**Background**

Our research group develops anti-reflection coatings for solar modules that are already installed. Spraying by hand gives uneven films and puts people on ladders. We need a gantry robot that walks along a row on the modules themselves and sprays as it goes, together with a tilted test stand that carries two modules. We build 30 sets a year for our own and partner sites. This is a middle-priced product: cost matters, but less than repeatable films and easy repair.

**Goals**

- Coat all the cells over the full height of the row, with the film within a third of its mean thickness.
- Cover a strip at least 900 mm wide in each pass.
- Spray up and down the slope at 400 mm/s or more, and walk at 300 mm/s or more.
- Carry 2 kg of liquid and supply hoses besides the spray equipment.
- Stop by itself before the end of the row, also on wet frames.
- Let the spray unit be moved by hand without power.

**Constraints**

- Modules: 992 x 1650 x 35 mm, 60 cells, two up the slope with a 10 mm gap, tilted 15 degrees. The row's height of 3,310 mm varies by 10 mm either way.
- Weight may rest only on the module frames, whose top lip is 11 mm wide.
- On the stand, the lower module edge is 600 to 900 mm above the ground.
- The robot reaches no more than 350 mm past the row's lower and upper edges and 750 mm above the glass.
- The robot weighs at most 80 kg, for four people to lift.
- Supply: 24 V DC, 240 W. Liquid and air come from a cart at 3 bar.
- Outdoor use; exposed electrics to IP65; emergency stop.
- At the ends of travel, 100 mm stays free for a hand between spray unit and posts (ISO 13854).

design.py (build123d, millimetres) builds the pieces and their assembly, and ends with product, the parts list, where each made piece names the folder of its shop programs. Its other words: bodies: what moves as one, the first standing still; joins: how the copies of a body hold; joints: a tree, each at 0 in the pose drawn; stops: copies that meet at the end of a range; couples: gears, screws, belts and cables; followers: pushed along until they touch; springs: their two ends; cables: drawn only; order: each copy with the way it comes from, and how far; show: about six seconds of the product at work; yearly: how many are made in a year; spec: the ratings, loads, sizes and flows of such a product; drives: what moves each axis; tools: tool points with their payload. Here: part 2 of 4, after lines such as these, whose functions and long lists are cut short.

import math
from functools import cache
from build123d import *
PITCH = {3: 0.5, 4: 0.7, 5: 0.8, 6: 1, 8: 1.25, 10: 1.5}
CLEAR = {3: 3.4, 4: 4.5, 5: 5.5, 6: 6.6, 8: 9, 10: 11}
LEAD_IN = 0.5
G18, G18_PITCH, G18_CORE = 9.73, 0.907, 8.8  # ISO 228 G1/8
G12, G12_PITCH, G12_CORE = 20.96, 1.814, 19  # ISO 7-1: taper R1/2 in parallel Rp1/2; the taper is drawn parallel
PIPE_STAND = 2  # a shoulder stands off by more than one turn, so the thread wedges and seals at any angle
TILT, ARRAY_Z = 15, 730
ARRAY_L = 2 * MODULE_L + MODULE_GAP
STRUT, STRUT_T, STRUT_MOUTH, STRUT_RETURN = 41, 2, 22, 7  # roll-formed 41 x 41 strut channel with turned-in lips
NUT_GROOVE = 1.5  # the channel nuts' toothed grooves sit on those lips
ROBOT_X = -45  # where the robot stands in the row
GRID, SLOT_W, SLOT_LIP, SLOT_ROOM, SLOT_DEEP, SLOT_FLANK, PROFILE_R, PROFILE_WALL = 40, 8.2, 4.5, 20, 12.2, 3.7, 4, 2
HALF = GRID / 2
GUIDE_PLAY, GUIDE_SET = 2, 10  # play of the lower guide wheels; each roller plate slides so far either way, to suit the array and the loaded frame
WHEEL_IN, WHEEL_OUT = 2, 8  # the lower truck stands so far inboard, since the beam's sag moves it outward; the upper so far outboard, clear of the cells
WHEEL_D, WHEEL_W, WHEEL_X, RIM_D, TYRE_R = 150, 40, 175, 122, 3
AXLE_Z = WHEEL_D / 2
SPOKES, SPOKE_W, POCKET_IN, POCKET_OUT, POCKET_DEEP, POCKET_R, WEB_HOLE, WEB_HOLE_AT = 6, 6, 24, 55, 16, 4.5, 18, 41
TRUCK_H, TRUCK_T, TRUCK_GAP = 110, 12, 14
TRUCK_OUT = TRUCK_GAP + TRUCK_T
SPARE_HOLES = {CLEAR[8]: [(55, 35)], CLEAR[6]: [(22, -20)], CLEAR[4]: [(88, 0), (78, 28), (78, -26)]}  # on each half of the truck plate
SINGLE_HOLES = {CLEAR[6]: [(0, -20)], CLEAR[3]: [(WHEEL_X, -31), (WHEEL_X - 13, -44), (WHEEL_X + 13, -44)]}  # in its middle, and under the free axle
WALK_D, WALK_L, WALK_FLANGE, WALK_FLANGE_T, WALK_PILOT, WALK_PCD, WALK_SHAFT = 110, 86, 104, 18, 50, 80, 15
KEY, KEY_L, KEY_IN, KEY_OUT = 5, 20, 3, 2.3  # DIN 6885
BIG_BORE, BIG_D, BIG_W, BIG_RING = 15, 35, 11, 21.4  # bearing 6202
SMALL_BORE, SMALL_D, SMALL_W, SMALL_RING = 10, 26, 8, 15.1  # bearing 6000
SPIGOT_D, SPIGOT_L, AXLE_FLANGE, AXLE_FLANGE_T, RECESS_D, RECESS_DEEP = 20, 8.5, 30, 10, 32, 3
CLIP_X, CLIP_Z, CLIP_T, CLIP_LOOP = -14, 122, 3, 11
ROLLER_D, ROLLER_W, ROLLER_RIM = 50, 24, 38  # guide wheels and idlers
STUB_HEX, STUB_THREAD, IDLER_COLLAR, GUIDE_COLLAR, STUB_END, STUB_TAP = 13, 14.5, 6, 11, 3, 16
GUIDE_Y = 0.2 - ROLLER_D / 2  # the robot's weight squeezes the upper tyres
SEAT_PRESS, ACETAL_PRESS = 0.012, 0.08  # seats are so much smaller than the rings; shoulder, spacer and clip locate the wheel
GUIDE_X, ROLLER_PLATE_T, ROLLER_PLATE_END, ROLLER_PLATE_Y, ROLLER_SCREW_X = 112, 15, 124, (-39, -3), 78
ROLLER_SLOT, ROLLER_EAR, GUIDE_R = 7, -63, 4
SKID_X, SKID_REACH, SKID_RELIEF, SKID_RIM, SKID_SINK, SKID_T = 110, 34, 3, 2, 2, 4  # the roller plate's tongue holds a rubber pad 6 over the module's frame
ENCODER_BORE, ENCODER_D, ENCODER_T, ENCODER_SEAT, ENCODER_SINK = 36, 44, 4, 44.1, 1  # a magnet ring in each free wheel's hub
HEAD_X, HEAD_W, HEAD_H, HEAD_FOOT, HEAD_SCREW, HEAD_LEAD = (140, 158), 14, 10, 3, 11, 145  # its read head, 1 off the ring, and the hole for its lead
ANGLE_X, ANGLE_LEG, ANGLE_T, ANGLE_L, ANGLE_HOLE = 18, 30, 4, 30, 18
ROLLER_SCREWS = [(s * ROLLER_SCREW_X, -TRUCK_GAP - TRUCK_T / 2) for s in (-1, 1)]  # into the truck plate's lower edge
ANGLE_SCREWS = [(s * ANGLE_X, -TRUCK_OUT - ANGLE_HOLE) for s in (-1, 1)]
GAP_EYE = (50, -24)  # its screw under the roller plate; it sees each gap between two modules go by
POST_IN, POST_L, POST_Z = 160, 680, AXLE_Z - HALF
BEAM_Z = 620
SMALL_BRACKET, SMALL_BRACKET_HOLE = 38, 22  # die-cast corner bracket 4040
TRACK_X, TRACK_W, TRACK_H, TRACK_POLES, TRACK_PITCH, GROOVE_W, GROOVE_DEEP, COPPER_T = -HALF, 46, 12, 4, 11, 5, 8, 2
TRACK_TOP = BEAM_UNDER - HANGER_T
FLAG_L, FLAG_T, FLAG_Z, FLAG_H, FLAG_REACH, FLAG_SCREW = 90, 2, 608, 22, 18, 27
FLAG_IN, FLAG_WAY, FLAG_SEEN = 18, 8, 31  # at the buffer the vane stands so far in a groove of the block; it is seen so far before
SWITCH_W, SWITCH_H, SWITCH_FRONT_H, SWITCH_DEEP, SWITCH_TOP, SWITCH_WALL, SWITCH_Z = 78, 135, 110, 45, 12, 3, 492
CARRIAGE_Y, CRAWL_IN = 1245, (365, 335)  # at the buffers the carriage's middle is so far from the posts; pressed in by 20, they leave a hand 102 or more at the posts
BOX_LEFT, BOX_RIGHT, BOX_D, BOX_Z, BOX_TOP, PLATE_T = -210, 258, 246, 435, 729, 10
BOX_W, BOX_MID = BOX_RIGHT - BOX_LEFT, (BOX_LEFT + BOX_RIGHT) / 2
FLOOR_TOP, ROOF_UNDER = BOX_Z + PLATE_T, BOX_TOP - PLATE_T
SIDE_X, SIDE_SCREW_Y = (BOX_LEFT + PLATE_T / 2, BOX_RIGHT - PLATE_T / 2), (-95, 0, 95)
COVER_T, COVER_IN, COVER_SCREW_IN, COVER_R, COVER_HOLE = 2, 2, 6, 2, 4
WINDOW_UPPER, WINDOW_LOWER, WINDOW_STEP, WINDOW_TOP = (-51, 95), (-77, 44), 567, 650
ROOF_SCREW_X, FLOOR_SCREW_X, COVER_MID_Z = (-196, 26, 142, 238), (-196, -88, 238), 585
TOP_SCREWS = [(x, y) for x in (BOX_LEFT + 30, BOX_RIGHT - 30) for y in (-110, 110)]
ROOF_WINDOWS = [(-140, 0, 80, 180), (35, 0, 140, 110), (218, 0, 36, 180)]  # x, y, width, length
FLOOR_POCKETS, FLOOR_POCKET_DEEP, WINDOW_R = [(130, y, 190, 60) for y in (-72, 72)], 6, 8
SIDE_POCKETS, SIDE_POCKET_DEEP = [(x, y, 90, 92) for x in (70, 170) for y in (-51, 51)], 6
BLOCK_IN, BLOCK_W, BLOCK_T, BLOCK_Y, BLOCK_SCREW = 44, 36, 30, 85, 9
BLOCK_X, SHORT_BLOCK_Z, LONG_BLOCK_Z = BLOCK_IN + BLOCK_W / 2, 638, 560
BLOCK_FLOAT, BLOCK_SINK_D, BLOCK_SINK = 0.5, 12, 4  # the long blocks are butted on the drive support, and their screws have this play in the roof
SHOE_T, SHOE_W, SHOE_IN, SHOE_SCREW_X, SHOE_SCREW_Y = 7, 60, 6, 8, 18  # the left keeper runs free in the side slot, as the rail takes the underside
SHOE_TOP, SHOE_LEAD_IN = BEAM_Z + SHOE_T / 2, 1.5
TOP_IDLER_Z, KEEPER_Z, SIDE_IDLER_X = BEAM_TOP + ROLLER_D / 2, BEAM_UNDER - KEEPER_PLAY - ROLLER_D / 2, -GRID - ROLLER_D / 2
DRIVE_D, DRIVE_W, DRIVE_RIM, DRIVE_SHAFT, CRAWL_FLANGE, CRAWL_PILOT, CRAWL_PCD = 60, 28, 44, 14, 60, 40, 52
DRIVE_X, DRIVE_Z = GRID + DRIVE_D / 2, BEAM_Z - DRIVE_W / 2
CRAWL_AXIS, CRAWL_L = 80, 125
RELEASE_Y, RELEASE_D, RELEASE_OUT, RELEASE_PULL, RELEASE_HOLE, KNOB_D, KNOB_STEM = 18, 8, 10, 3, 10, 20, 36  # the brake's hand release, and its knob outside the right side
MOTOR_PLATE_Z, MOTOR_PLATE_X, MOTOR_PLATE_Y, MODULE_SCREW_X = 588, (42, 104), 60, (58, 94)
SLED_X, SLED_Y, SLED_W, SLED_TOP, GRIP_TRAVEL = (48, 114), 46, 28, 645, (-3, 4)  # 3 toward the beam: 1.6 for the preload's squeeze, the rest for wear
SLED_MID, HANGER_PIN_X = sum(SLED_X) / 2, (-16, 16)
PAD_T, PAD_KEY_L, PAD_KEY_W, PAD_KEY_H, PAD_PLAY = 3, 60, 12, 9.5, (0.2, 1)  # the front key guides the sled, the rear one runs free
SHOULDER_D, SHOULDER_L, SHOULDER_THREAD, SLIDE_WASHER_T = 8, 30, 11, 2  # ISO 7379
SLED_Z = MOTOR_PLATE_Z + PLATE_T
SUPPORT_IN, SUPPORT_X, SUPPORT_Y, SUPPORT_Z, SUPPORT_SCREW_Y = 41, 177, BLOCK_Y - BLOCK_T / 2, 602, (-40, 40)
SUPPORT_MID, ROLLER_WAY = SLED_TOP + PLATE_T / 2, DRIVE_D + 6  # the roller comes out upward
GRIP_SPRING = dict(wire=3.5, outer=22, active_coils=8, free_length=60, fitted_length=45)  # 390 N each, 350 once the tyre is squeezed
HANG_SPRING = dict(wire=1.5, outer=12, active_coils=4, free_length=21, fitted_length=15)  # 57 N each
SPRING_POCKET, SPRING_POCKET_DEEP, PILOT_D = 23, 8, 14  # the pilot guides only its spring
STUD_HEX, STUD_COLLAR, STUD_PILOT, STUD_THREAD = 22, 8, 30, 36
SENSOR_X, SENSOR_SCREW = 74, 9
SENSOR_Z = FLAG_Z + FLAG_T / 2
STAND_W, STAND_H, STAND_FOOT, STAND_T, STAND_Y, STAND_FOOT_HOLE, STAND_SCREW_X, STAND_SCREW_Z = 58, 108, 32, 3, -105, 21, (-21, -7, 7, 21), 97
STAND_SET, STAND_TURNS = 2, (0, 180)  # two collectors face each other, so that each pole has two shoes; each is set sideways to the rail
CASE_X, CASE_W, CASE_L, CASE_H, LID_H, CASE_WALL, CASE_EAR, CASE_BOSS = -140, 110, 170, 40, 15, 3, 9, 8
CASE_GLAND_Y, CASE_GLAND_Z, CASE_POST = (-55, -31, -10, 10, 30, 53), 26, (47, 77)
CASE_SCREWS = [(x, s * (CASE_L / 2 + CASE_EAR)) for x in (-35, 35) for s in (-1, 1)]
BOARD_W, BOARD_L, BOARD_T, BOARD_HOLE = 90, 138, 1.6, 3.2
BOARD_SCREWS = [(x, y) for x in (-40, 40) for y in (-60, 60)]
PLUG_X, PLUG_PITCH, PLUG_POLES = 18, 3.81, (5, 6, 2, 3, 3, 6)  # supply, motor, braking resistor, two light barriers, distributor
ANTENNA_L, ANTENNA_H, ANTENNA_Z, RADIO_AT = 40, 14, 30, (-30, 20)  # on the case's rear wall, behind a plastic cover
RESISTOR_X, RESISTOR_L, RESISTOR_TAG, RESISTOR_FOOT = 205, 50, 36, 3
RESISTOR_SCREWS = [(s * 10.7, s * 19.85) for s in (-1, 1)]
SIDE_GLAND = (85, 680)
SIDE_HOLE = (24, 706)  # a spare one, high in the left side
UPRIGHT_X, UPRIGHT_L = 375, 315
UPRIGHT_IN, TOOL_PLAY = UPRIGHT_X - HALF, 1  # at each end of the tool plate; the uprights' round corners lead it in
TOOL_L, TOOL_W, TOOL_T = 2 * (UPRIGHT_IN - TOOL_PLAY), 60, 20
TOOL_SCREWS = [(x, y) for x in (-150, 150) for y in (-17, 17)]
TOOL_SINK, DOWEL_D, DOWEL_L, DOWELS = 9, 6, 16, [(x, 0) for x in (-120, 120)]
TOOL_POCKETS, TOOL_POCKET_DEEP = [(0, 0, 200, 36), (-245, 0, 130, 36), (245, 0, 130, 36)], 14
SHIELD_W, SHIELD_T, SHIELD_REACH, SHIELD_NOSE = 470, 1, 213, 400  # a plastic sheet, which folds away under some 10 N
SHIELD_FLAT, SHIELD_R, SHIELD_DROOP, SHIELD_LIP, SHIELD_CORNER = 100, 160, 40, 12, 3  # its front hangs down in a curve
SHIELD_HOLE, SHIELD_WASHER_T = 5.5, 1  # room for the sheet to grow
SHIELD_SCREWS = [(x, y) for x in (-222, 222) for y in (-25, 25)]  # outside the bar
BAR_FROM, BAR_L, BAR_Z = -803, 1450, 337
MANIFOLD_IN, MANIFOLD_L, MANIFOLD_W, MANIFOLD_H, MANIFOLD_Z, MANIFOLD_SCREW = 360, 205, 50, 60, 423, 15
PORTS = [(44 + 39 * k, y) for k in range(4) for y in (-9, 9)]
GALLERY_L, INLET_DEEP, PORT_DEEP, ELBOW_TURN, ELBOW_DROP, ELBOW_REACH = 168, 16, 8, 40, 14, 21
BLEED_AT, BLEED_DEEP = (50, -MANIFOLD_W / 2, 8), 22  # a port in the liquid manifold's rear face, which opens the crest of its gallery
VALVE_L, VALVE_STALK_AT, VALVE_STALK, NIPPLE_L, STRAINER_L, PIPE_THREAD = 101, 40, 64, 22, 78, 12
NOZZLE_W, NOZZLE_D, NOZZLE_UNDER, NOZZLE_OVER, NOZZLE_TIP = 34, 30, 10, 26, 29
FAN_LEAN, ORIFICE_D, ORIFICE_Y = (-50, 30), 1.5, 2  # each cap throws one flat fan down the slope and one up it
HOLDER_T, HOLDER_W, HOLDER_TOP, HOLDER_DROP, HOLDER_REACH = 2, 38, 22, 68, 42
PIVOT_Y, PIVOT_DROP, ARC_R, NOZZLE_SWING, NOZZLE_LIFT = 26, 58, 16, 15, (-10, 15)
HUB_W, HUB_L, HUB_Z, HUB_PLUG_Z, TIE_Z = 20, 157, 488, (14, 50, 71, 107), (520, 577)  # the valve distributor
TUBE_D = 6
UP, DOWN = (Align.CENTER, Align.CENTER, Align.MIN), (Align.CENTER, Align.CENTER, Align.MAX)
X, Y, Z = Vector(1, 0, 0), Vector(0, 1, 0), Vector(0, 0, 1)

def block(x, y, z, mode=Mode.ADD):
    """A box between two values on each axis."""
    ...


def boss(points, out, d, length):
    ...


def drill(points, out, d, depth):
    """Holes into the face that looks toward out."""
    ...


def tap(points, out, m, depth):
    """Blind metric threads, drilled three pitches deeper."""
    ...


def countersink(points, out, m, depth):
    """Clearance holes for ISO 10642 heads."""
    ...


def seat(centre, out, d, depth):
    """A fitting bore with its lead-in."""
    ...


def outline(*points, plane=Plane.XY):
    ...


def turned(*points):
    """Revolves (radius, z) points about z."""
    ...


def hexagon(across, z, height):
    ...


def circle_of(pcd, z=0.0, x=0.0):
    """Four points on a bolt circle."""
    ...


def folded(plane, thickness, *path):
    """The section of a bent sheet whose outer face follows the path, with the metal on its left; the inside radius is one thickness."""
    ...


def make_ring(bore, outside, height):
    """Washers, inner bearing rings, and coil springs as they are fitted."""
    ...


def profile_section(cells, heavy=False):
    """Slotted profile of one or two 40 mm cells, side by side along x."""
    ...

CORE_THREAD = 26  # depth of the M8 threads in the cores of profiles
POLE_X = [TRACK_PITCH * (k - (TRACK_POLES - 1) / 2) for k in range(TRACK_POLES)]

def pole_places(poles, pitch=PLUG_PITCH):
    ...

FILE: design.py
# ---------------------------------------------------------------- trucks

def make_truck_plate():
    """x along the row, y up from the axles, z outward."""
    top = TRUCK_T
    with BuildPart() as plate:
        with BuildSketch():
            SlotCenterToCenter(2 * WHEEL_X, TRUCK_H)
        extrude(amount=top)
        seat((-WHEEL_X, 0, top), Z, WALK_PILOT, top)
        drill(circle_of(WALK_PCD, top, -WHEEL_X), Z, CLEAR[6], top)
        drill([(WHEEL_X, 0, top)], Z, SPIGOT_D, top)
        drill([(WHEEL_X, 0, top)], Z, RECESS_D, RECESS_DEEP)
        drill([(x, 0, top) for x in (-HALF, HALF)], Z, CLEAR[8], top)
        drill([(x, ANGLE_HOLE - TRUCK_H / 2, top) for x in (-ANGLE_X, ANGLE_X)], Z, 6, top)
        drill([(CLIP_X, CLIP_Z - AXLE_Z, top)], Z, 5, top)
        drill([(sum(HEAD_X) / 2, s * HEAD_SCREW, top) for s in (-1, 1)], Z, 3, top)
        drill([(HEAD_LEAD, 0, top)], Z, CLEAR[4], top)
        tap([(x, -TRUCK_H / 2, top / 2) for x, _ in ROLLER_SCREWS], -Y, 6, 15)
        for d, holes in SPARE_HOLES.items():
            drill([(s * x, y, top) for x, y in holes for s in (-1, 1)], Z, d, top)
        for d, holes in SINGLE_HOLES.items():
            drill([(x, y, top) for x, y in holes], Z, d, top)
    return plate.part


def skid_outline(play=0.0):
    low, high = ROLLER_PLATE_Y[1] + SKID_RIM, SKID_REACH - SKID_RIM
    with BuildSketch() as shape:
        with Locations((0, (low + high) / 2)):
            RectangleRounded(2 * (SKID_X - SKID_RIM - play), high - low - 2 * play, 7 - play)
    return shape.sketch


def make_skid_pad():
    """The fall catch: if a wheel leaves the module, the truck sits down on it, and the other wheel has too little load to push it on."""
    with BuildPart() as pad:
        extrude(skid_outline(0.2), SKID_T)
    return pad.part


def make_roller_plate():
    """It lies under the truck plate, carries the guide wheels and reaches over the module's frame with its tongue; drawn in the truck's x and y."""
    (outer, inner), ear = ROLLER_PLATE_Y, ANGLE_X + ANGLE_L / 2
    behind = inner - GUIDE_SET  # its ends clear the running wheels at any setting
    side = [(SKID_X, SKID_REACH), (SKID_X, behind), (ROLLER_PLATE_END, behind), (ROLLER_PLATE_END, outer), (ear, outer), (ear, ROLLER_EAR)]
    with BuildPart() as plate:
        with BuildSketch() as shape:
            Polygon(*side, *[(-x, y) for x, y in reversed(side)], align=None)
            fillet(shape.vertices(), 6)
        extrude(amount=ROLLER_PLATE_T, dir=Z)
        block((-ROLLER_PLATE_END, ROLLER_PLATE_END), (inner, SKID_REACH), (0, SKID_RELIEF), Mode.SUBTRACT)
        extrude(skid_outline(), SKID_RELIEF + SKID_SINK, mode=Mode.SUBTRACT)
        drill([(x, GUIDE_Y, ROLLER_PLATE_T) for x in (-GUIDE_X, GUIDE_X)], Z, 8, ROLLER_PLATE_T)
        drill([(*GAP_EYE, ROLLER_PLATE_T)], Z, 6, ROLLER_PLATE_T)
        with BuildSketch():
            with Locations(*ROLLER_SCREWS, *ANGLE_SCREWS):
                SlotCenterToCenter(2 * GUIDE_SET, ROLLER_SLOT, rotation=90)
        extrude(amount=ROLLER_PLATE_T, mode=Mode.SUBTRACT)
    return plate.part


def make_angle_bracket():
    leg, t = ANGLE_LEG, ANGLE_T
    with BuildPart() as angle:
        extrude(outline((0, 0), (leg, 0), (leg, t), (t, t), (t, leg), (0, leg)), ANGLE_L / 2, both=True)
        drill([(ANGLE_HOLE, t, 0)], Y, CLEAR[6], t)
        drill([(t, ANGLE_HOLE, 0)], X, CLEAR[6], t)
    return angle.part


def hub_section(outside, width, bore, bearing=None, depth=None):
    """(radius, z) of a turned hub with broken edges; it may take a bearing from each side."""
    r, c = outside / 2, LEAD_IN
    mouth = (bearing or bore) / 2
    steps = [(mouth, width - depth), (bore / 2, width - depth), (bore / 2, depth), (mouth, depth)] if bearing else []
    return [(mouth + c, 0), (r - c, 0), (r, c), (r, width - c), (r - c, width), (mouth + c, width), (mouth, width - c), *steps, (mouth, c)]


def spoke_pocket():
    """The hollow between two spokes, about +x."""
    with BuildSketch() as pocket:
        Circle(POCKET_OUT)
        Circle(POCKET_IN, mode=Mode.SUBTRACT)
        for side in (-1, 1):
            with Locations(Location((0, 0), side * 180 / SPOKES)):
                with Locations((0, side * (RIM_D - SPOKE_W) / 2)):
                    Rectangle(2 * RIM_D, RIM_D, mode=Mode.SUBTRACT)
        fillet(pocket.vertices(), POCKET_R)
    return pocket.sketch


def spokes():
    pockets = [Rot(0, 0, 360 * k / SPOKES) * spoke_pocket().face() for k in range(SPOKES)]
    for z in (0, WHEEL_W - POCKET_DEEP):
        extrude([Pos(0, 0, z) * face for face in pockets], POCKET_DEEP, dir=Z, mode=Mode.SUBTRACT)
    with PolarLocations(WEB_HOLE_AT, SPOKES):
        Cylinder(WEB_HOLE / 2, WHEEL_W, align=UP, mode=Mode.SUBTRACT)


def keyway(shaft, width):
    block((0, shaft / 2 + KEY_OUT), (-KEY / 2, KEY / 2), (0, width), Mode.SUBTRACT)


DRIVEN_HUB = hub_section(RIM_D, WHEEL_W, WALK_SHAFT)
FREE_HUB = hub_section(RIM_D, WHEEL_W, BIG_D - 4, BIG_D - SEAT_PRESS, BIG_W)
GUIDE_HUB = hub_section(ROLLER_RIM, ROLLER_W, SMALL_D - 4, SMALL_D - SEAT_PRESS, SMALL_W)
IDLER = hub_section(ROLLER_D, ROLLER_W, SMALL_D - 4, SMALL_D - ACETAL_PRESS, SMALL_W)
DRIVE_HUB = hub_section(DRIVE_RIM, DRIVE_W, DRIVE_SHAFT)


def make_driven_hub():
    with BuildPart() as hub:
        turned(*DRIVEN_HUB)
        spokes()
        keyway(WALK_SHAFT, WHEEL_W)
    return hub.part


def make_free_hub():
    with BuildPart() as hub:
        turned(*FREE_HUB)
        drill([(0, 0, 0)], -Z, ENCODER_SEAT, ENCODER_SINK)
        seat((0, 0, ENCODER_SINK), -Z, BIG_D - SEAT_PRESS, LEAD_IN)
        spokes()
    return hub.part


def make_encoder_head():
    """It stands on the truck plate at z = 0; x is the truck's."""
    with BuildPart() as head:
        block(HEAD_X, (-HEAD_SCREW - 4, HEAD_SCREW + 4), (0, HEAD_FOOT))
        block(HEAD_X, (-HEAD_W / 2, HEAD_W / 2), (0, HEAD_H))
        drill([(sum(HEAD_X) / 2, s * HEAD_SCREW, HEAD_FOOT) for s in (-1, 1)], Z, CLEAR[3], HEAD_FOOT)
    return head.part


def make_guide_hub():
    with BuildPart() as hub:
        turned(*GUIDE_HUB)
    return hub.part


def tyre(outside, rim, width, edge):
    """Polyurethane, cast on the rim between its broken edges."""
    with BuildPart() as tread:
        turned((rim / 2, 0.5), (outside / 2, 0.5), (outside / 2, width - 0.5), (rim / 2, width - 0.5))
        fillet([e for e in tread.edges().filter_by(GeomType.CIRCLE) if e.radius > rim / 2 + 1], edge)
    return tread.part


def make_wheel_tyre():
    return tyre(WHEEL_D, RIM_D, WHEEL_W, TYRE_R)


def make_guide_tyre():
    return tyre(ROLLER_D, ROLLER_RIM, ROLLER_W, GUIDE_R)


CLIP_GAP = 0.1
BIG_GROOVE, SMALL_GROOVE = (12, 1.35), (8, 1.05)  # diameter and width, DIN 6799
WHEEL_AXLE_THREAD = 16


def journal(d, start, width, groove, end):
    """(radius, z) of a bearing seat from its shoulder, past the clip's groove, to the axle's end."""
    at, r = start + width + CLIP_GAP, d / 2
    tip = start + width + end
    return [(r, start), (r, at), (groove[0] / 2, at), (groove[0] / 2, at + groove[1]), (r, at + groove[1]), (r, tip - 0.5), (r - 0.5, tip), (0, tip)]


WHEEL_AXLE = [(0, -SPIGOT_L), (SPIGOT_D / 2 - 0.5, -SPIGOT_L), (SPIGOT_D / 2 - 0.01, 0.5 - SPIGOT_L), (SPIGOT_D / 2 - 0.01, 0), (AXLE_FLANGE / 2, 0),
              (AXLE_FLANGE / 2, AXLE_FLANGE_T), (10, AXLE_FLANGE_T), (10, TRUCK_GAP), *journal(BIG_BORE, TRUCK_GAP, WHEEL_W, BIG_GROOVE, 4)]


def make_wheel_axle():
    with BuildPart() as axle:
        turned(*WHEEL_AXLE)
        tap([(0, 0, -SPIGOT_L)], -Z, 8, WHEEL_AXLE_THREAD)
    return axle.part


def thread_end(m, length):
    """(radius, z) of a male thread from its tip to a relief under the shoulder at z = 0."""
    root, relief = m / 2 - 0.8 * PITCH[m], 2 * PITCH[m]
    return [(0, -length), (root, -length), (m / 2, m / 2 - root - length), (m / 2, -relief), (root, -relief), (root, 0)]


def stub_axle(collar):
    with BuildPart() as axle:
        turned(*thread_end(8, STUB_THREAD), (SMALL_BORE / 2, 0), *journal(SMALL_BORE, collar, ROLLER_W, SMALL_GROOVE, STUB_END))
        hexagon(STUB_HEX, 0, collar)
    return axle.part


def make_guide_axle():
    return stub_axle(GUIDE_COLLAR)


def make_walking_gearbox():
    with BuildPart() as gearbox:
        Box(WALK_FLANGE, WALK_FLANGE, WALK_FLANGE_T, align=DOWN)
        chamfer(gearbox.edges().filter_by(Axis.Z), 26)
        boss([(0, 0, 0)], Z, WALK_PILOT - 0.03, 5)
        drill(circle_of(WALK_PCD), Z, 6, 12)
        drill([(0, 0, 5)], Z, 20.1, 15)
    return gearbox.part


WALK_LEAD_Z, WALK_INPUTS = -40, (30, 50)  # the sockets for the gap sensor and the wheel's encoder are so many degrees under the lead


def make_walking_motor():
    with BuildPart() as motor:
        with Locations((0, 0, -WALK_FLANGE_T)):
            Cylinder(WALK_D / 2, WALK_L - WALK_FLANGE_T, align=DOWN)
        fillet(motor.edges().group_by(Axis.Z)[0], 3)
        with BuildSketch(Plane.XY.offset(16 - WALK_L)):
            Circle(WALK_D / 2)
            Circle(WALK_D / 2 - 0.6, mode=Mode.SUBTRACT)
        extrude(amount=0.8, mode=Mode.SUBTRACT)  # seam of the end cover
        boss([(WALK_D / 2 - 2, 0, WALK_LEAD_Z)], X, 12, 9)  # the cable leaves here
        for turn in WALK_INPUTS:
            socket = X.rotate(Axis.Z, turn)
            boss([socket * (WALK_D / 2 - 2) + Z * WALK_LEAD_Z], socket, 8, 7)
        boss([(24, -14, -WALK_L)], -Z, 5, 1)
    return motor.part


def keyed_shaft(d, collar, start, end):
    """A gearbox's output: a collar, and from start to end a keyed journal with an M6 centre thread."""
    with BuildPart() as shaft:
        turned((0, -10), (collar / 2, -10), (collar / 2, start), (d / 2 - 0.01, start), (d / 2 - 0.01, end - 0.5), (d / 2 - 0.5, end), (0, end))
        with BuildSketch(Plane((d / 2 - KEY_IN, 0, start + 2 + KEY_L / 2), x_dir=Z, z_dir=X)):
            SlotOverall(KEY_L, KEY)
        extrude(amount=KEY, mode=Mode.SUBTRACT)
        drill([(0, 0, end)], Z, 6, 16)
    return shaft.part


def make_walking_shaft():
    return keyed_shaft(WALK_SHAFT, 20, TRUCK_OUT, TRUCK_OUT + WHEEL_W - 0.5)


# ---------------------------------------------------------------- carriage: x from the beam's middle

def carriage_plate():
    block((BOX_LEFT, BOX_RIGHT), (-BOX_D / 2, BOX_D / 2), (0, PLATE_T))


def windows(rows, z, depth):
    with BuildSketch(Plane.XY.offset(z)) as sketch:
        for x, y, width, length in rows:
            with Locations((x, y)):
                RectangleRounded(width, length, WINDOW_R)
    extrude(sketch.sketch, depth, mode=Mode.SUBTRACT)


def cover_threads(points):
    """M3 threads at (x, z) in the front and rear edges."""
    for side in (-1, 1):
        tap([(x, side * BOX_D / 2, z) for x, z in points], Y * side, 3, 8)


LEFT_SCREWS, RIGHT_SCREWS = ([(a * BLOCK_X + b * BLOCK_SCREW, c * BLOCK_Y) for b in (-1, 1) for c in (-1, 1)] for a in (-1, 1))
BLOCK_SCREWS = LEFT_SCREWS + [(-BLOCK_X, s * SHOE_SCREW_Y) for s in (-1, 1)]
SIDE_SCREWS = [(x, y) for x in SIDE_X for y in SIDE_SCREW_Y]
SUPPORT_SCREWS = [(SUPPORT_X + PLATE_T / 2, y) for y in SUPPORT_SCREW_Y]
STAND_FOOT_SCREWS = [(x, STAND_Y - STAND_T + STAND_FOOT_HOLE) for x in (STAND_SCREW_X[0], STAND_SCREW_X[-1])]
STAND_SCREWS = [(TRACK_X + x, s * y) for x, y in STAND_FOOT_SCREWS for s in (-1, 1)]


def make_roof():
    top = PLATE_T
    with BuildPart() as roof:
        carriage_plate()
        windows(ROOF_WINDOWS, 0, top)
        countersink([(x, y, top) for x, y in SIDE_SCREWS], Z, 4, top)
        countersink([(x, y, top) for x, y in SUPPORT_SCREWS], Z, 5, top)
        countersink([(x, y, top) for x, y in BLOCK_SCREWS], Z, 6, top)
        drill([(x, y, top) for x, y in RIGHT_SCREWS], Z, 6 + 2 * BLOCK_FLOAT, top)
        drill([(x, y, top) for x, y in RIGHT_SCREWS], Z, BLOCK_SINK_D, BLOCK_SINK)
        drill([(x, y, top) for x, y in TOP_SCREWS], Z, 3, top)
        cover_threads([(x, top - COVER_SCREW_IN) for x in ROOF_SCREW_X])
    return roof.part


def make_floor():
    with BuildPart() as floor:
        carriage_plate()
        windows(FLOOR_POCKETS, 0, FLOOR_POCKET_DEEP)
        countersink([(x, y, 0) for x, y in SIDE_SCREWS], -Z, 4, PLATE_T)
        drill([(x, y, 0) for x, y in TOOL_SCREWS], -Z, 6, PLATE_T)
        drill([(x, y, 0) for x, y in DOWELS], -Z, DOWEL_D, PLATE_T)
        drill([(x, y, 0) for x, y in STAND_SCREWS], -Z, 5, PLATE_T)
        drill([(RESISTOR_X + x, y, 0) for x, y in RESISTOR_SCREWS], -Z, 3, PLATE_T)
        drill([(CASE_X + x, y, 0) for x, y in CASE_SCREWS], -Z, 4, PLATE_T)
        cover_threads([(x, COVER_SCREW_IN) for x in FLOOR_SCREW_X])
    return floor.part


SIDE_H = ROOF_UNDER - FLOOR_TOP


def side_plate():
    """x is the height above the floor."""
    block((0, SIDE_H), (-BOX_D / 2, BOX_D / 2), (0, PLATE_T))
    tap([(0, y, PLATE_T / 2) for y in SIDE_SCREW_Y], -X, 4, 12)
    tap([(SIDE_H, y, PLATE_T / 2) for y in SIDE_SCREW_Y], X, 4, 12)


def make_left_side():
    with BuildPart() as side:
        side_plate()
        windows(SIDE_POCKETS, 0, SIDE_POCKET_DEEP)
        cover_threads([(COVER_MID_Z - FLOOR_TOP, PLATE_T / 2)])
        drill([(SIDE_HOLE[1] - FLOOR_TOP, SIDE_HOLE[0], PLATE_T)], Z, CLEAR[4], PLATE_T)
    return side.part


def make_right_side():
    with BuildPart() as side:
        side_plate()
        windows(SIDE_POCKETS, PLATE_T - SIDE_POCKET_DEEP, SIDE_POCKET_DEEP)
        drill([(SIDE_GLAND[1] - FLOOR_TOP, SIDE_GLAND[0], PLATE_T)], Z, 12, PLATE_T)  # M12 x 1.5 for the gland
        drill([(MOTOR_PLATE_Z - CRAWL_AXIS - FLOOR_TOP, RELEASE_Y, PLATE_T)], Z, RELEASE_HOLE, PLATE_T)
    return side.part


COVER_SCREWS = [*((x, BOX_TOP - COVER_SCREW_IN) for x in ROOF_SCREW_X), *((x, BOX_Z + COVER_SCREW_IN) for x in FLOOR_SCREW_X), (SIDE_X[0], COVER_MID_Z)]


def make_end_cover():
    """y is the height above the carriage's underside. The window is open below, so that the cover drops over the beam."""
    right, low, high = BOX_RIGHT - PLATE_T, COVER_IN, BOX_TOP - BOX_Z - COVER_IN
    step, top = WINDOW_STEP - BOX_Z, WINDOW_TOP - BOX_Z
    (a, b), (c, d) = WINDOW_LOWER, WINDOW_UPPER
    with BuildPart() as cover:
        with BuildSketch() as shape:
            Polygon((BOX_LEFT, low), (a, low), (a, step), (c, step), (c, top), (d, top), (d, step), (b, step), (b, low), (right, low), (right, high), (BOX_LEFT, high), align=None)
            fillet(shape.vertices(), COVER_R)
        extrude(amount=COVER_T)
        drill([(x, z - BOX_Z, COVER_T) for x, z in COVER_SCREWS], Z, COVER_HOLE, COVER_T)
    return cover.part


def make_top_cover():
    with BuildPart() as cover:
        with BuildSketch():
            with Locations((BOX_MID, 0)):
                RectangleRounded(BOX_W, BOX_D, COVER_R)
        extrude(amount=COVER_T)
        drill([(x, y, COVER_T) for x, y in TOP_SCREWS], Z, COVER_HOLE, COVER_T)
    return cover.part


def idler_block(low):
    """It hangs from z = 0 under the roof."""
    block((-BLOCK_W / 2, BLOCK_W / 2), (-BLOCK_T / 2, BLOCK_T / 2), (low - ROOF_UNDER, 0))
    tap([(x, 0, 0) for x in (-BLOCK_SCREW, BLOCK_SCREW)], Z, 6, 13)


def make_short_block():
    with BuildPart() as short:
        idler_block(SHORT_BLOCK_Z)
        tap([(BLOCK_W / 2, 0, TOP_IDLER_Z - ROOF_UNDER)], X, 8, STUB_TAP)
        tap([(SIDE_IDLER_X + BLOCK_X, 0, SHORT_BLOCK_Z - ROOF_UNDER)], -Z, 8, STUB_TAP)
    return short.part


def make_long_block():
    with BuildPart() as long:
        idler_block(LONG_BLOCK_Z)
        tap([(-BLOCK_W / 2, 0, z - ROOF_UNDER) for z in (TOP_IDLER_Z, KEEPER_Z)], -X, 8, STUB_TAP)
        block((-BLOCK_W / 2, GRID + FLAG_REACH + 2 - BLOCK_X), (-BLOCK_T / 2, BLOCK_T / 2), [SENSOR_Z + s * FLAG_WAY / 2 - ROOF_UNDER for s in (-1, 1)], Mode.SUBTRACT)
        drill([(0, BLOCK_T / 2, SUPPORT_MID - ROOF_UNDER)], Y, CLEAR[5], BLOCK_T)
        for side in (-1, 1):
            tap([(SENSOR_X - BLOCK_X, side * BLOCK_T / 2, SENSOR_Z + z - ROOF_UNDER) for z in (-SENSOR_SCREW, SENSOR_SCREW)], Y * side, 3, 8)
    return long.part


SHOE_SCREWS = [(SHOE_SCREW_X, s * SHOE_SCREW_Y) for s in (-1, 1)]


def make_shoe_block():
    """It hangs from z = 0 under the roof."""
    low = SHOE_TOP - ROOF_UNDER
    with BuildPart() as holder:
        block((-BLOCK_W / 2, BLOCK_W / 2), (-SHOE_W / 2, SHOE_W / 2), (low, 0))
        tap([(0, y, 0) for _, y in SHOE_SCREWS], Z, 6, 13)
        tap([(x, y, low) for x, y in SHOE_SCREWS], -Z, 6, 12)
    return holder.part


def make_keeper_shoe():
    with BuildPart() as shoe:
        block((-BLOCK_W / 2, BLOCK_X - GRID + SHOE_IN), (-SHOE_W / 2, SHOE_W / 2), (-SHOE_T, 0))
        chamfer(shoe.edges().filter_by(Axis.X), SHOE_LEAD_IN)
        drill([(x, y, 0) for x, y in SHOE_SCREWS], Z, CLEAR[6], SHOE_T)
    return shoe.part


def make_idler():
    with BuildPart() as idler:
        turned(*IDLER)
    return idler.part


def make_idler_axle():
    return stub_axle(IDLER_COLLAR)

def make_support_plate():
    """x is the height above its lower edge; z = 0 faces the beam."""
    height = ROOF_UNDER - SUPPORT_Z
    with BuildPart() as plate:
        block((0, height), (-SUPPORT_Y, SUPPORT_Y), (0, PLATE_T))
        drill([(BEAM_Z - SUPPORT_Z, y, PLATE_T) for y in (-SLED_Y, SLED_Y)], Z, 10, PLATE_T)
        drill([(SUPPORT_MID - SUPPORT_Z, y, PLATE_T) for y in SUPPORT_SCREW_Y], Z, CLEAR[5], PLATE_T)
        tap([(height, y, PLATE_T / 2) for y in SUPPORT_SCREW_Y], X, 5, 12)
    return plate.part


def roller_way():
    with BuildSketch() as way:
        with Locations((DRIVE_X - ROLLER_WAY / 4, 0)):
            SlotCenterToCenter(ROLLER_WAY / 2, ROLLER_WAY)
    return way.sketch


def make_drive_support():
    """The spring modules hang under it, with the keys of their slide pads in its two slots. Its milled sides space the long blocks."""
    with BuildPart() as support:
        block((SUPPORT_IN, SUPPORT_X), (-SUPPORT_Y, SUPPORT_Y), (0, PLATE_T))
        with BuildSketch():
            for y, play in zip((-SLED_Y, SLED_Y), PAD_PLAY):
                with Locations((SLED_MID + sum(GRIP_TRAVEL) / 2, y)):
                    SlotOverall(PAD_KEY_L + GRIP_TRAVEL[1] - GRIP_TRAVEL[0], PAD_KEY_W + play)
            add(roller_way())
        extrude(amount=PLATE_T, mode=Mode.SUBTRACT)
        tap([(SUPPORT_X, y, PLATE_T / 2) for y in SUPPORT_SCREW_Y], X, 5, 12)
        for side in (-1, 1):
            tap([(BLOCK_X, side * SUPPORT_Y, PLATE_T / 2)], Y * side, 5, 12)
    return support.part


def make_slide_pad():
    """It lies between a spring module and the drive support; its key takes the roller's thrust."""
    top = PAD_T + PAD_KEY_H
    with BuildPart() as pad:
        Box(SLED_X[1] - SLED_X[0], SLED_W, PAD_T, align=UP)
        with BuildSketch():
            SlotOverall(PAD_KEY_L, PAD_KEY_W)
        extrude(amount=top)
        drill([(x, 0, top) for x in HANGER_PIN_X], Z, SHOULDER_D + 0.1, top)
    return pad.part


def make_motor_plate():
    """Its origin is on the roller's axis."""
    with BuildPart() as plate:
        block([x - DRIVE_X for x in MOTOR_PLATE_X], (-MOTOR_PLATE_Y, MOTOR_PLATE_Y), (0, PLATE_T))
        seat((0, 0, 0), -Z, CRAWL_PILOT, PLATE_T)
        drill(circle_of(CRAWL_PCD, PLATE_T), Z, CLEAR[5], PLATE_T)
        drill([(x - DRIVE_X, y, PLATE_T) for x in MODULE_SCREW_X for y in (-SLED_Y, SLED_Y)], Z, CLEAR[5], PLATE_T)
    return plate.part


def make_spring_module():
    """Its origin is on the axis of the stud, at the mouth of the spring's pocket."""
    mouth, low, high = SLED_X[1], SLED_Z - BEAM_Z, SLED_TOP - PAD_T - BEAM_Z
    with BuildPart() as module:
        block((SLED_X[0] - mouth, 0), (-SLED_W / 2, SLED_W / 2), (low, high))
        drill([(0, 0, 0)], X, SPRING_POCKET, SPRING_POCKET_DEEP)
        tap([(x - mouth, 0, low) for x in MODULE_SCREW_X], -Z, 5, 11.5)
        tap([(SLED_MID + x - mouth, 0, high) for x in HANGER_PIN_X], Z, 6, SHOULDER_THREAD + 2)
    return module.part


STUD = [*thread_end(10, STUD_THREAD), (PILOT_D / 2, 0), (PILOT_D / 2, STUD_COLLAR + STUD_PILOT - 1), (PILOT_D / 2 - 1, STUD_COLLAR + STUD_PILOT), (0, STUD_COLLAR + STUD_PILOT)]


def make_preload_stud():
    with BuildPart() as stud:
        turned(*STUD)
        hexagon(STUD_HEX, 0, STUD_COLLAR)
    return stud.part


def coil(spring):
    return make_ring(spring["outer"] - 2 * spring["wire"], spring["outer"], spring["fitted_length"])


def make_grip_spring():
    return coil(GRIP_SPRING)


def make_hanger_spring():
    return coil(HANG_SPRING)


def make_drive_hub():
    with BuildPart() as hub:
        turned(*DRIVE_HUB)
        keyway(DRIVE_SHAFT, DRIVE_W)
    return hub.part


def make_drive_tyre():
    return tyre(DRIVE_D, DRIVE_RIM, DRIVE_W, 2)


def make_crawl_gearbox():
    half = CRAWL_FLANGE / 2
    with BuildPart() as gearbox:
        block((-half, half), (-half, half), (-CRAWL_AXIS - half, half - CRAWL_AXIS))
        chamfer(gearbox.edges().filter_by(Axis.Y).group_by(Axis.X)[0].sort_by(Axis.Z)[0], 20)
        boss([(0, 0, 0)], -Z, CRAWL_FLANGE, CRAWL_AXIS - half)
        boss([(0, 0, 0)], Z, CRAWL_PILOT - 0.03, 3)
        drill(circle_of(CRAWL_PCD), Z, 5, 12)
        drill([(0, 0, 3)], Z, 17.1, 13)
    return gearbox.part


CRAWL_LEAD = (CRAWL_FLANGE / 2 + 95, -CRAWL_FLANGE / 2 - 8, -CRAWL_AXIS)
RELEASE_AT = (CRAWL_FLANGE / 2 + CRAWL_L, RELEASE_Y, -CRAWL_AXIS)


def make_crawl_motor():
    half = CRAWL_FLANGE / 2
    with BuildPart() as motor:
        block((half, half + CRAWL_L), (-half, half), (-CRAWL_AXIS - half, half - CRAWL_AXIS))
        chamfer(motor.edges().filter_by(Axis.X), 6)
        boss([CRAWL_LEAD], Y, 14, 9)  # one plug for supply, bus and brake
        drill([RELEASE_AT], X, RELEASE_D + 0.1, 12)
    return motor.part


def make_brake_release():
    """The pull pin of the motor's brake, which the brake's springs draw back; the motor's end is z = 0."""
    with BuildPart() as pin:
        boss([(0, 0, -12)], Z, RELEASE_D, 12 + RELEASE_OUT)
        drill([(0, 0, RELEASE_OUT)], Z, 5, 10)
    return pin.part


def make_release_knob():
    with BuildPart() as knob:
        turned((0, -8), (2, -8), (2.5, -7.5), (2.5, 0), (3, 0), (3, KNOB_STEM), (0, KNOB_STEM))
        with Locations((0, 0, KNOB_STEM + KNOB_D / 4)):
            Sphere(KNOB_D / 2)
    return knob.part


def make_crawl_shaft():
    start = DRIVE_Z - MOTOR_PLATE_Z
    return keyed_shaft(DRIVE_SHAFT, 17, start, start + DRIVE_W - 0.5)


def make_light_barrier():
    """A fork on a foot: the flag passes along z between its arms, which point to -x."""
    with BuildPart() as fork:
        block((-4, 4), (-SENSOR_SCREW - 4, SENSOR_SCREW + 4), (0, 3))
        block((-12, 4), (-5.5, 5.5), (0, 18))
        block((-27, -10), (-8, 8), (9, 18))
        block((-27, -12), (-3.5, 3.5), (9, 18), Mode.SUBTRACT)
        drill([(0, y, 3) for y in (-SENSOR_SCREW, SENSOR_SCREW)], Z, CLEAR[3], 3)
    return fork.part


def make_collector_stand():
    """Its upright stands at y = 0, its foot points to +y."""
    with BuildPart() as stand:
        extrude(folded(Plane.YZ, STAND_T, (0, STAND_H), (0, 0), (STAND_FOOT, 0)), STAND_W / 2, both=True)
        with BuildSketch():
            with Locations(*[(x, STAND_FOOT_HOLE) for x in (STAND_SCREW_X[0], STAND_SCREW_X[-1])]):
                SlotCenterToCenter(2 * STAND_SET, CLEAR[5])
        extrude(amount=STAND_T, mode=Mode.SUBTRACT)
        drill([(x, STAND_T, STAND_SCREW_Z) for x in STAND_SCREW_X], Y, CLEAR[5], STAND_T)
    return stand.part


CONTACT_Z = TRACK_TOP - TRACK_H + GROOVE_DEEP - COPPER_T - FLOOR_TOP - STAND_SCREW_Z  # above the collector's screws


def make_collector_base():
    with BuildPart() as base:
        block((-27, 27), (0, 32), (-24, 8))
        for x in POLE_X:
            block((x - 3, x + 3), (14, 32), (-10, 8), Mode.SUBTRACT)
        drill([(27, 22, 0)], X, 5, 54)
        drill([(x, 0, 0) for x in STAND_SCREW_X], -Y, 5, 10)
    return base.part


def make_collector_arms():
    """Four arms on one pin, which press the shoes up."""
    with BuildPart() as arms:
        boss([(-27, 22, 0)], X, 5, 54)
        for x in POLE_X:
            extrude(outline((17, -4), (25, -5), (82, CONTACT_Z - 19), (82, CONTACT_Z - 14), (94, CONTACT_Z - 12), (66, CONTACT_Z - 12), (72, CONTACT_Z - 15), (17, 4),
                            plane=Plane.YZ.offset(x)), GROOVE_W / 2 - 0.5, both=True)
    return arms.part


def make_collector_shoe():
    """Copper-graphite; it slides on z = 0."""
    with BuildPart() as shoe:
        block((0.5 - GROOVE_W / 2, GROOVE_W / 2 - 0.5), (58, 98), (-12, 0))
        chamfer(shoe.edges().group_by(Axis.Z)[-1].filter_by(Axis.X), 2)
    return shoe.part


CASE_POSTS = [(a * CASE_POST[0], b * CASE_POST[1]) for a in (-1, 1) for b in (-1, 1)]


def case_shell(low, high, floor):
    with BuildSketch(Plane.XY.offset(low)) as outer:
        RectangleRounded(CASE_W, CASE_L, 6)
    extrude(outer.sketch, high - low)
    with BuildSketch(Plane.XY.offset(low + (CASE_WALL if floor else 0))) as room:
        Rectangle(CASE_W - 2 * CASE_WALL, CASE_L - 2 * CASE_WALL)
        with Locations(*CASE_POSTS):
            Rectangle(14, 14, mode=Mode.SUBTRACT)
    extrude(room.sketch, high - low - CASE_WALL, mode=Mode.SUBTRACT)


def make_case():
    with BuildPart() as case:
        case_shell(0, CASE_H, True)
        block((-45, 45), (-CASE_L / 2 - 2 * CASE_EAR, CASE_L / 2 + 2 * CASE_EAR), (0, CASE_WALL))
        drill([(x, y, CASE_WALL) for x, y in CASE_SCREWS], Z, CLEAR[4], CASE_WALL)
        boss([(x, y, CASE_WALL) for x, y in BOARD_SCREWS], Z, 7, CASE_BOSS - CASE_WALL)
        drill([(x, y, CASE_BOSS) for x, y in BOARD_SCREWS], Z, 3, 7)
        drill([(x, y, CASE_H) for x, y in CASE_POSTS], Z, 4, 12)
        drill([(CASE_W / 2, y, CASE_GLAND_Z) for y in CASE_GLAND_Y], X, 12.2, CASE_WALL)
    return case.part


def make_case_lid():
    with BuildPart() as lid:
        case_shell(0, LID_H, False)
        drill([(x, y, LID_H) for x, y in CASE_POSTS], Z, CLEAR[4], LID_H)
    return lid.part


def make_control_board():
    with BuildPart() as board:
        Box(BOARD_W, BOARD_L, BOARD_T, align=UP)
        drill([(x, y, BOARD_T) for x, y in BOARD_SCREWS], Z, BOARD_HOLE, BOARD_T)
    return board.part


def make_antenna():
    """A self-adhesive strip; its glued side is z = 0."""
    with BuildPart() as antenna:
        Box(ANTENNA_L, ANTENNA_H, 0.8, align=UP)
    return antenna.part


def make_braking_resistor():
    """A finned aluminium housing on two feet, with a tag at each end."""
    half = RESISTOR_L / 2
    with BuildPart() as resistor:
        block((-7.5, 7.5), (-half, half), (0, 16))
        chamfer(resistor.edges().filter_by(Axis.Y).group_by(Axis.Z)[-1], 3)
        for x, y in RESISTOR_SCREWS:
            block((0, math.copysign(14.5, x)), (y - 5, y + 5), (0, RESISTOR_FOOT))
        drill([(x, y, RESISTOR_FOOT) for x, y in RESISTOR_SCREWS], Z, 3.2, RESISTOR_FOOT)
        boss([(0, -RESISTOR_TAG, 8)], Y, 3, 2 * RESISTOR_TAG)
    return resistor.part


PLUG_ENTRY = CASE_GLAND_Z - CASE_BOSS - BOARD_T


def make_plug(poles, pitch=PLUG_PITCH):
    """An upright header with its keyed screw plug, whose wires leave along +x."""
    half = (poles * pitch + 1.4) / 2
    with BuildPart() as plug:
        block((-4.25, 3), (-half, half), (0, 9.2))
        block((-5.5, 5), (0.3 - half, half - 0.3), (9.2, PLUG_ENTRY + 5))
        drill([(5, y, PLUG_ENTRY) for y in pole_places(poles, pitch)], X, 2.6, 5)
    return plug.part


# ---------------------------------------------------------------- spray bar

def make_tool_plate():
    with BuildPart() as plate:
        Box(TOOL_L, TOOL_W, TOOL_T, align=DOWN)
        windows(TOOL_POCKETS, -TOOL_T, TOOL_POCKET_DEEP)
        drill([(x, y, 0) for x, y in TOOL_SCREWS], Z, CLEAR[6], TOOL_T)
        drill([(x, y, -TOOL_T) for x, y in TOOL_SCREWS], -Z, 11, TOOL_SINK)
        drill([(x, y, 0) for x, y in DOWELS], Z, DOWEL_D + 0.1, TOOL_T)
        tap([(x, y, -TOOL_T) for x, y in SHIELD_SCREWS], -Z, 4, 10)
        drill([(side * (UPRIGHT_IN - SMALL_BRACKET_HOLE), 0, 0) for side in (-1, 1)], Z, 8, TOOL_T)
    return plate.part


def make_spray_shield():
    """Drawn on its back: z = 0 lies against the tool plate."""
    droop, centre = math.radians(SHIELD_DROOP), Vector(-SHIELD_FLAT, SHIELD_R + SHIELD_T)
    on_curve = lambda r, turn: centre - Vector(math.sin(turn), math.cos(turn)) * r
    lip, radii = Vector(-math.cos(droop), math.sin(droop)) * SHIELD_LIP, (SHIELD_R + SHIELD_T, SHIELD_R)
    chord = Plane((0, -SHIELD_FLAT, 0), x_dir=X, z_dir=(0, math.sin(droop / 2), math.cos(droop / 2)))
    length, nose, half = 2 * radii[0] * math.sin(droop / 2), SHIELD_NOSE / 2, SHIELD_W / 2
    with BuildPart() as shield:
        with BuildSketch(Plane.YZ):
            with BuildLine():
                for r in radii:
                    Line((SHIELD_REACH, centre.Y - r), on_curve(r, 0))
                    ThreePointArc(*(on_curve(r, droop * k / 2) for k in range(3)))
                    Line(on_curve(r, droop), on_curve(r, droop) + lip)
                Line((SHIELD_REACH, 0), (SHIELD_REACH, SHIELD_T))
                Line(*(on_curve(r, droop) + lip for r in radii))
            make_face()
        extrude(amount=half, both=True)
        for side in (-1, 1):
            corner = [(half, 0), (nose, -length), (nose, -length - 2 * SHIELD_LIP), (half, -length - 2 * SHIELD_LIP)]
            extrude(outline(*[(side * x, y) for x, y in corner], plane=chord), HALF, both=True, mode=Mode.SUBTRACT)
        fillet(shield.edges().filter_by(lambda edge: abs(edge.length - SHIELD_T) < 0.01 and abs(edge.center().Y) > SHIELD_REACH - 3), SHIELD_CORNER)
        drill([(x, y, SHIELD_T) for x, y in SHIELD_SCREWS], Z, SHIELD_HOLE, SHIELD_T)
    return shield.part


def make_spray_bar():
    with BuildPart() as bar:
        extrude(profile_section(1), BAR_L, dir=Z)
        drill([(0, HALF, x - BAR_FROM) for x in (-UPRIGHT_X, UPRIGHT_X)], Y, 8.2, GRID)
    return bar.part


def make_upright():
    with BuildPart() as upright:
        extrude(profile_section(1), UPRIGHT_L, dir=Z)
        drill([(0, 0, 0)], -Z, 8, CORE_THREAD)
    return upright.part


def manifold_block():
    """One gallery from the inlet at its outer end to eight ports in its underside."""
    low = -MANIFOLD_H / 2
    block((0, MANIFOLD_L), (-MANIFOLD_W / 2, MANIFOLD_W / 2), (low, -low))
    drill([(MANIFOLD_L, 0, 0)], X, G12_CORE, GALLERY_L)
    drill([(MANIFOLD_L, 0, 0)], X, G12, INLET_DEEP)
    drill([(x, y, low) for x, y in PORTS], -Z, G18_CORE, -low)
    drill([(x, y, low) for x, y in PORTS], -Z, G18, PORT_DEEP)
    drill([(UPRIGHT_X - MANIFOLD_IN, MANIFOLD_W / 2, z) for z in (-MANIFOLD_SCREW, MANIFOLD_SCREW)], Y, CLEAR[6], MANIFOLD_W)


def make_manifold():
    """For the liquid. The bleed port at the gallery's blind end rises with the slope, so that priming drives all air out and the valve cuts the spray off at once."""
    with BuildPart() as manifold:
        manifold_block()
        drill([BLEED_AT], -Y, G18_CORE, BLEED_DEEP)
        drill([BLEED_AT], -Y, G18, PORT_DEEP)
    return manifold.part


def make_air_manifold():
    with BuildPart() as manifold:
        manifold_block()
    return manifold.part


def make_bleed_valve():
    """Drawn shut; a turn of its knurled cap opens it."""
    with BuildPart() as valve:
        hexagon(14, 0, 6)
        turned((0, -6), (G18 / 2, -6), (G18 / 2, 6), (3.5, 6), (3.5, 11), (6.5, 11), (6.5, 18), (5.5, 19), (0, 19))
        drill([(0, 0, -6)], -Z, 5, 10)
    return valve.part


@cache
def make_elbow():
    with BuildPart() as elbow:
        hexagon(13, 0, 5)
        turned((0, -6), (G18 / 2, -6), (G18 / 2, 5), (6.4, 5), (6.4, ELBOW_DROP + 4.4), (4.4, ELBOW_DROP + 6.4), (0, ELBOW_DROP + 6.4))
        boss([(0, 0, ELBOW_DROP)], X, 12, ELBOW_REACH - 2.5)
        boss([(0, 0, ELBOW_DROP)], X, 10, ELBOW_REACH)
        drill([(0, 0, -6)], -Z, 4.2, ELBOW_DROP + 9)
        drill([(ELBOW_REACH, 0, ELBOW_DROP)], X, TUBE_D + 0.2, ELBOW_REACH)
    return elbow.part


def make_valve():
    """Its outlet screws in at z = 0, its inlet is at the top, and the lead leaves its coil along +x."""
    with BuildPart() as valve:
        turned((5, -PIPE_THREAD), (G12 / 2, -PIPE_THREAD), (G12 / 2, PIPE_STAND), (16, PIPE_STAND), (16, 22), (19, 27), (24, 27), (24, 60), (31, 62), (31, 87), (22, 89), (22, VALVE_L),
               (G12 / 2, VALVE_L), (G12 / 2, VALVE_L - 15), (5, VALVE_L - 15))
        with Locations(Plane((20, 0, VALVE_STALK_AT), z_dir=X)):
            Cone(11, 4, VALVE_STALK - 20, align=UP)
        for side in (-1, 1):
            block((side * 26, side * 36), (-12, 12), (63, 86))
    return valve.part


def make_nipple():
    with BuildPart() as nipple:
        turned((5, -PIPE_THREAD), (G12 / 2, -PIPE_THREAD), (G12 / 2, PIPE_STAND), (18, PIPE_STAND), (18, 9), (G12 / 2, 9),
               (G12 / 2, NIPPLE_L + PIPE_THREAD), (5, NIPPLE_L + PIPE_THREAD))
    return nipple.part


def make_strainer_head():
    """The line runs along z; the bowl hangs toward +x."""
    mid = STRAINER_L / 2
    with BuildPart() as head:
        Cylinder(16, STRAINER_L, align=UP)
        boss([(-21, 0, mid)], X, 46, 42)
        fillet(head.edges().group_by(Axis.X)[0], 4)
        drill([(0, 0, STRAINER_L)], Z, 10, STRAINER_L)
        drill([(0, 0, STRAINER_L)], Z, G12, 14)
        drill([(0, 0, 0)], -Z, G12, 14)
        drill([(21, 0, mid)], X, 16, 21)
    return head.part


def make_strainer_bowl():
    with BuildPart() as bowl:
        turned((19, 0), (27, 0), (27, 16), (22.5, 20), (21.5, 74), (19, 76), (0, 76), (0, 72), (18, 72))
        with Locations((0, 0, 45)):
            with PolarLocations(22, 8, 22.5):
                Box(4, 3, 54)
    return bowl.part


@cache
def make_hose_tail():
    with BuildPart() as tail:
        turned((3, -10), (G12 / 2, -10), (G12 / 2, PIPE_STAND), (12, PIPE_STAND), (12, 5), (4, 5), (4, 7), (5, 7), (4, 12), (5, 12), (4, 17), (3, 17))
    return tail.part


def make_nozzle_plate():
    """Its origin is where the clamp screw meets the bar: x along the bar, y to the rear."""
    side, low = -HOLDER_W / 2, -HOLDER_DROP
    with BuildPart() as plate:
        extrude(folded(Plane.XY.offset(low), HOLDER_T, (side, HOLDER_REACH), (side, 0), (-side, 0)), HOLDER_TOP - low, dir=Z)
        extrude(outline((12, HOLDER_TOP), (HOLDER_REACH, HOLDER_TOP), (HOLDER_REACH, -28), plane=Plane.YZ.offset(side)), HOLDER_T, dir=X, mode=Mode.SUBTRACT)
        with BuildSketch(Plane.XZ):
            with Locations((0, -sum(NOZZLE_LIFT) / 2)):
                SlotOverall(NOZZLE_LIFT[1] - NOZZLE_LIFT[0] + 6.2, 6.2, rotation=90)
        extrude(amount=-HOLDER_T, mode=Mode.SUBTRACT)
        with BuildSketch(Plane.YZ.offset(side)):
            with Locations((PIVOT_Y, -PIVOT_DROP)):
                Circle(2.6)
                SlotArc(Edge.make_circle(ARC_R, start_angle=90 - NOZZLE_SWING, end_angle=90 + NOZZLE_SWING), 5.2)
        extrude(amount=HOLDER_T, mode=Mode.SUBTRACT)
    return plate.part


LIQUID_PORT, AIR_PORT = (NOZZLE_W + 10, 0, NOZZLE_OVER), (NOZZLE_W / 2, NOZZLE_D / 2 + 10, NOZZLE_OVER)


def make_nozzle():
    """An air-atomising nozzle with its two push-in elbows; the origin is its pivot."""
    mid = NOZZLE_W / 2
    with BuildPart() as nozzle:
        block((0, NOZZLE_W), (-NOZZLE_D / 2, NOZZLE_D / 2), (-NOZZLE_UNDER, NOZZLE_OVER))
        chamfer(nozzle.edges().filter_by(Axis.X), 2)
        boss([(mid, 0, -NOZZLE_UNDER)], -Z, 26, 8)
        with Locations((mid, 0, -NOZZLE_UNDER - 8)):
            Cone(4, 11, NOZZLE_TIP - NOZZLE_UNDER - 8, align=DOWN)
        for (x, y, z), out in ((LIQUID_PORT, X), (AIR_PORT, Y)):
            boss([(x, y, -2)], Z, 12.8, z + 2)
            boss([Vector(x, y, 5) - out * 11], out, 11, 11)
            drill([(x, y, z)], Z, TUBE_D + 0.2, 17)
        for lean in FAN_LEAN:
            fan = (-Z).rotate(Axis.X, lean)
            drill([Vector(mid, math.copysign(ORIFICE_Y, lean), -NOZZLE_TIP) + fan * 2], fan, ORIFICE_D, 8)
        drill([(0, 0, z) for z in (0, ARC_R)], -X, 5, 10)
    return nozzle.part


def make_distributor():
    """It lies against the upright at x = 0."""
    with BuildPart() as box:
        block((-HUB_W, 0), (-HALF, HALF), (0, HUB_L))
        chamfer(box.edges().filter_by(Axis.X).group_by(Axis.Z)[-1], 8)
    return box.part


def make_distributor_plug():
    with BuildPart() as plug:
        turned((0, 0), (7.5, 0), (7.5, 12), (6, 14), (6, 22), (0, 22))
    return plug.part


def make_cable_tie():
    """Round the upright and the distributor."""
    left, right, t = -HALF - HUB_W, HALF, 1.2
    with BuildPart() as tie:
        block((left - t, right + t), (-HALF - t, HALF + t), (-2.4, 2.4))
        block((left, right), (-HALF, HALF), (-2.4, 2.4), Mode.SUBTRACT)
        block((right + t, right + 7), (8, 15), (-4, 4))
        block((right + 7, right + 24), (11, 11 + t), (-2.4, 2.4))
    return tie.part


# ---------------------------------------------------------------- places, joints and the order of assembly

WORLD = Location()
ARRAY = Pos(0, 0, ARRAY_Z) * Rot(TILT, 0, 0)
ROBOT = ARRAY * Pos(ROBOT_X, 0, 0)
ENDS = {"lower": ROBOT * Pos(0, WHEEL_IN, 0), "upper": ROBOT * Pos(0, ARRAY_L + WHEEL_OUT, 0) * Rot(0, 0, 180)}
# As the roller plates are set while the beam is straight. Under load, with the carriage at a flag, the lower one is slid in by 12, which leaves it 2 to 3 of play whenever the robot walks.
GUIDES_AT = {"lower": -WHEEL_IN - GUIDE_PLAY, "upper": WHEEL_OUT}
CARRIAGE = ROBOT * Pos(0, CARRIAGE_Y, 0)
SWITCH = ENDS["lower"] * Plane((0, -POST_IN - GRID, SWITCH_Z), x_dir=X, z_dir=-Y).location
SIDES = (-1, 1)
STANDARD = {"Cap screw": "ISO4762", "Button screw": "ISO7380", "Countersunk screw": "ISO10642"}

# Stub axles, shoulder screws, shaft-end screws and the screws of trucks and carriage take thread lock
PLACES, BODIES, SCREWS = {}, {"rig": []}, {}
JOINS, JOINTS, COUPLES, STOPS, SPRINGS = [], [], [], [], []


def point(frame, p):
    return [round(v, 4) for v in (frame * Pos(Vector(p))).position]


def way(frame, v):
    return [round(c, 6) for c in (frame * Pos(Vector(v))).position - frame.position]


def at(frame, p, up=Z, along=None):
    """The place at p whose z points up and whose x points along."""
    return frame * Plane(Vector(p), x_dir=along or (Y if abs(up.X) > 0.9 else X), z_dir=up).location


def fit(piece, place, body):
    PLACES.setdefault(piece, []).append(place)
    copy = f"{piece}-{len(PLACES[piece])}"
    BODIES.setdefault(body, []).append(copy)
    return copy


def put(copies, frame=None, side=None, travel=0):
    step = {"put": [copies] if isinstance(copies, str) else list(copies)}
    return {**step, "from": way(frame, side), "travel": travel} if side else step


def group(name, steps, frame, side, travel):
    return [{"group": name, "steps": steps}, put("@" + name, frame, side, travel)]


def screws(kind, m, length, frame, points, up, body):
    piece = f"{kind} M{m}x{length}"
    SCREWS[piece] = (STANDARD[kind], m, length)
    return put([fit(piece, at(frame, p, up), body) for p in points], frame, up, length + 3)


def slot_nuts(m, frame, points, up, along, body):
    """Nuts behind these points of a profile's face."""
    return [fit(f"Slot nut M{m}", at(frame, Vector(p) - up * SLOT_LIP, up, along), body) for p in points]


def channel_nuts(frame, points, up, along):
    return [fit("Channel nut", at(frame, Vector(p) - up * (STRUT_RETURN - NUT_GROOVE), up, along), "rig") for p in points]


def shifted(points, by):
    return [Vector(p) + by for p in points]


def joint(name, kind, on, place, axis=Z, **more):
    JOINTS.append({"name": name, "type": kind, "on": on, "moves": name, "at": point(place, (0, 0, 0)), "axis": way(place, axis), **more})


def rolls_on(name, drive, wheel, track):
    COUPLES.append({"follows": name, "drive": drive, "between": [wheel, track], "friction": True})


def cast_on(hub, tread, place):
    JOINS.append([tread, hub, "overmould"])  # the tyre is formed on its hub; the order puts it on
    return [put(hub), put(tread, place, Z, WHEEL_W + 3)]


def bearings(size, width, hub_width, hub, place, body, carrier):
    """Two bearings, pressed into a hub from its two sides, with a spacer between their inner rings."""
    steps = []
    for z, side in ((0, -Z), (hub_width - width, Z)):
        outer, inner = fit(f"Bearing {size} outer ring", place * Pos(0, 0, z), body), fit(f"Bearing {size} inner ring", place * Pos(0, 0, z), carrier)
        JOINS.append([outer, hub, "press"])
        steps.append(put([outer, inner], place, side, width + 3))
    return [steps[0], put(fit(f"Spacer {size}", place * Pos(0, 0, width), carrier), place, Z, hub_width), steps[1]]


def roller(name, place, carrier, guide=False):
    """An idler or a guide wheel on its stub axle; gives the steps and the copy that rolls."""
    axle = fit("Guide axle" if guide else "Idler axle", place, carrier)
    seat = place * Pos(0, 0, GUIDE_COLLAR if guide else IDLER_COLLAR)
    hub = fit("Guide hub" if guide else "Idler", seat, name)
    tread = fit("Guide tyre", seat, name) if guide else hub
    steps = (cast_on(hub, tread, place) if guide else [put(hub)]) + bearings(6000, SMALL_W, ROLLER_W, hub, seat, name, carrier)
    clip = fit("E-clip 8", seat * Pos(0, 0, ROLLER_W + CLIP_GAP), carrier)
    joint(name, "hinge", carrier, seat * Pos(0, 0, ROLLER_W / 2))
    return [put(axle, place, Z, STUB_THREAD + 3), *group(name, steps, place, Z, ROLLER_W + 8), put(clip, place, -X, 16)], tread
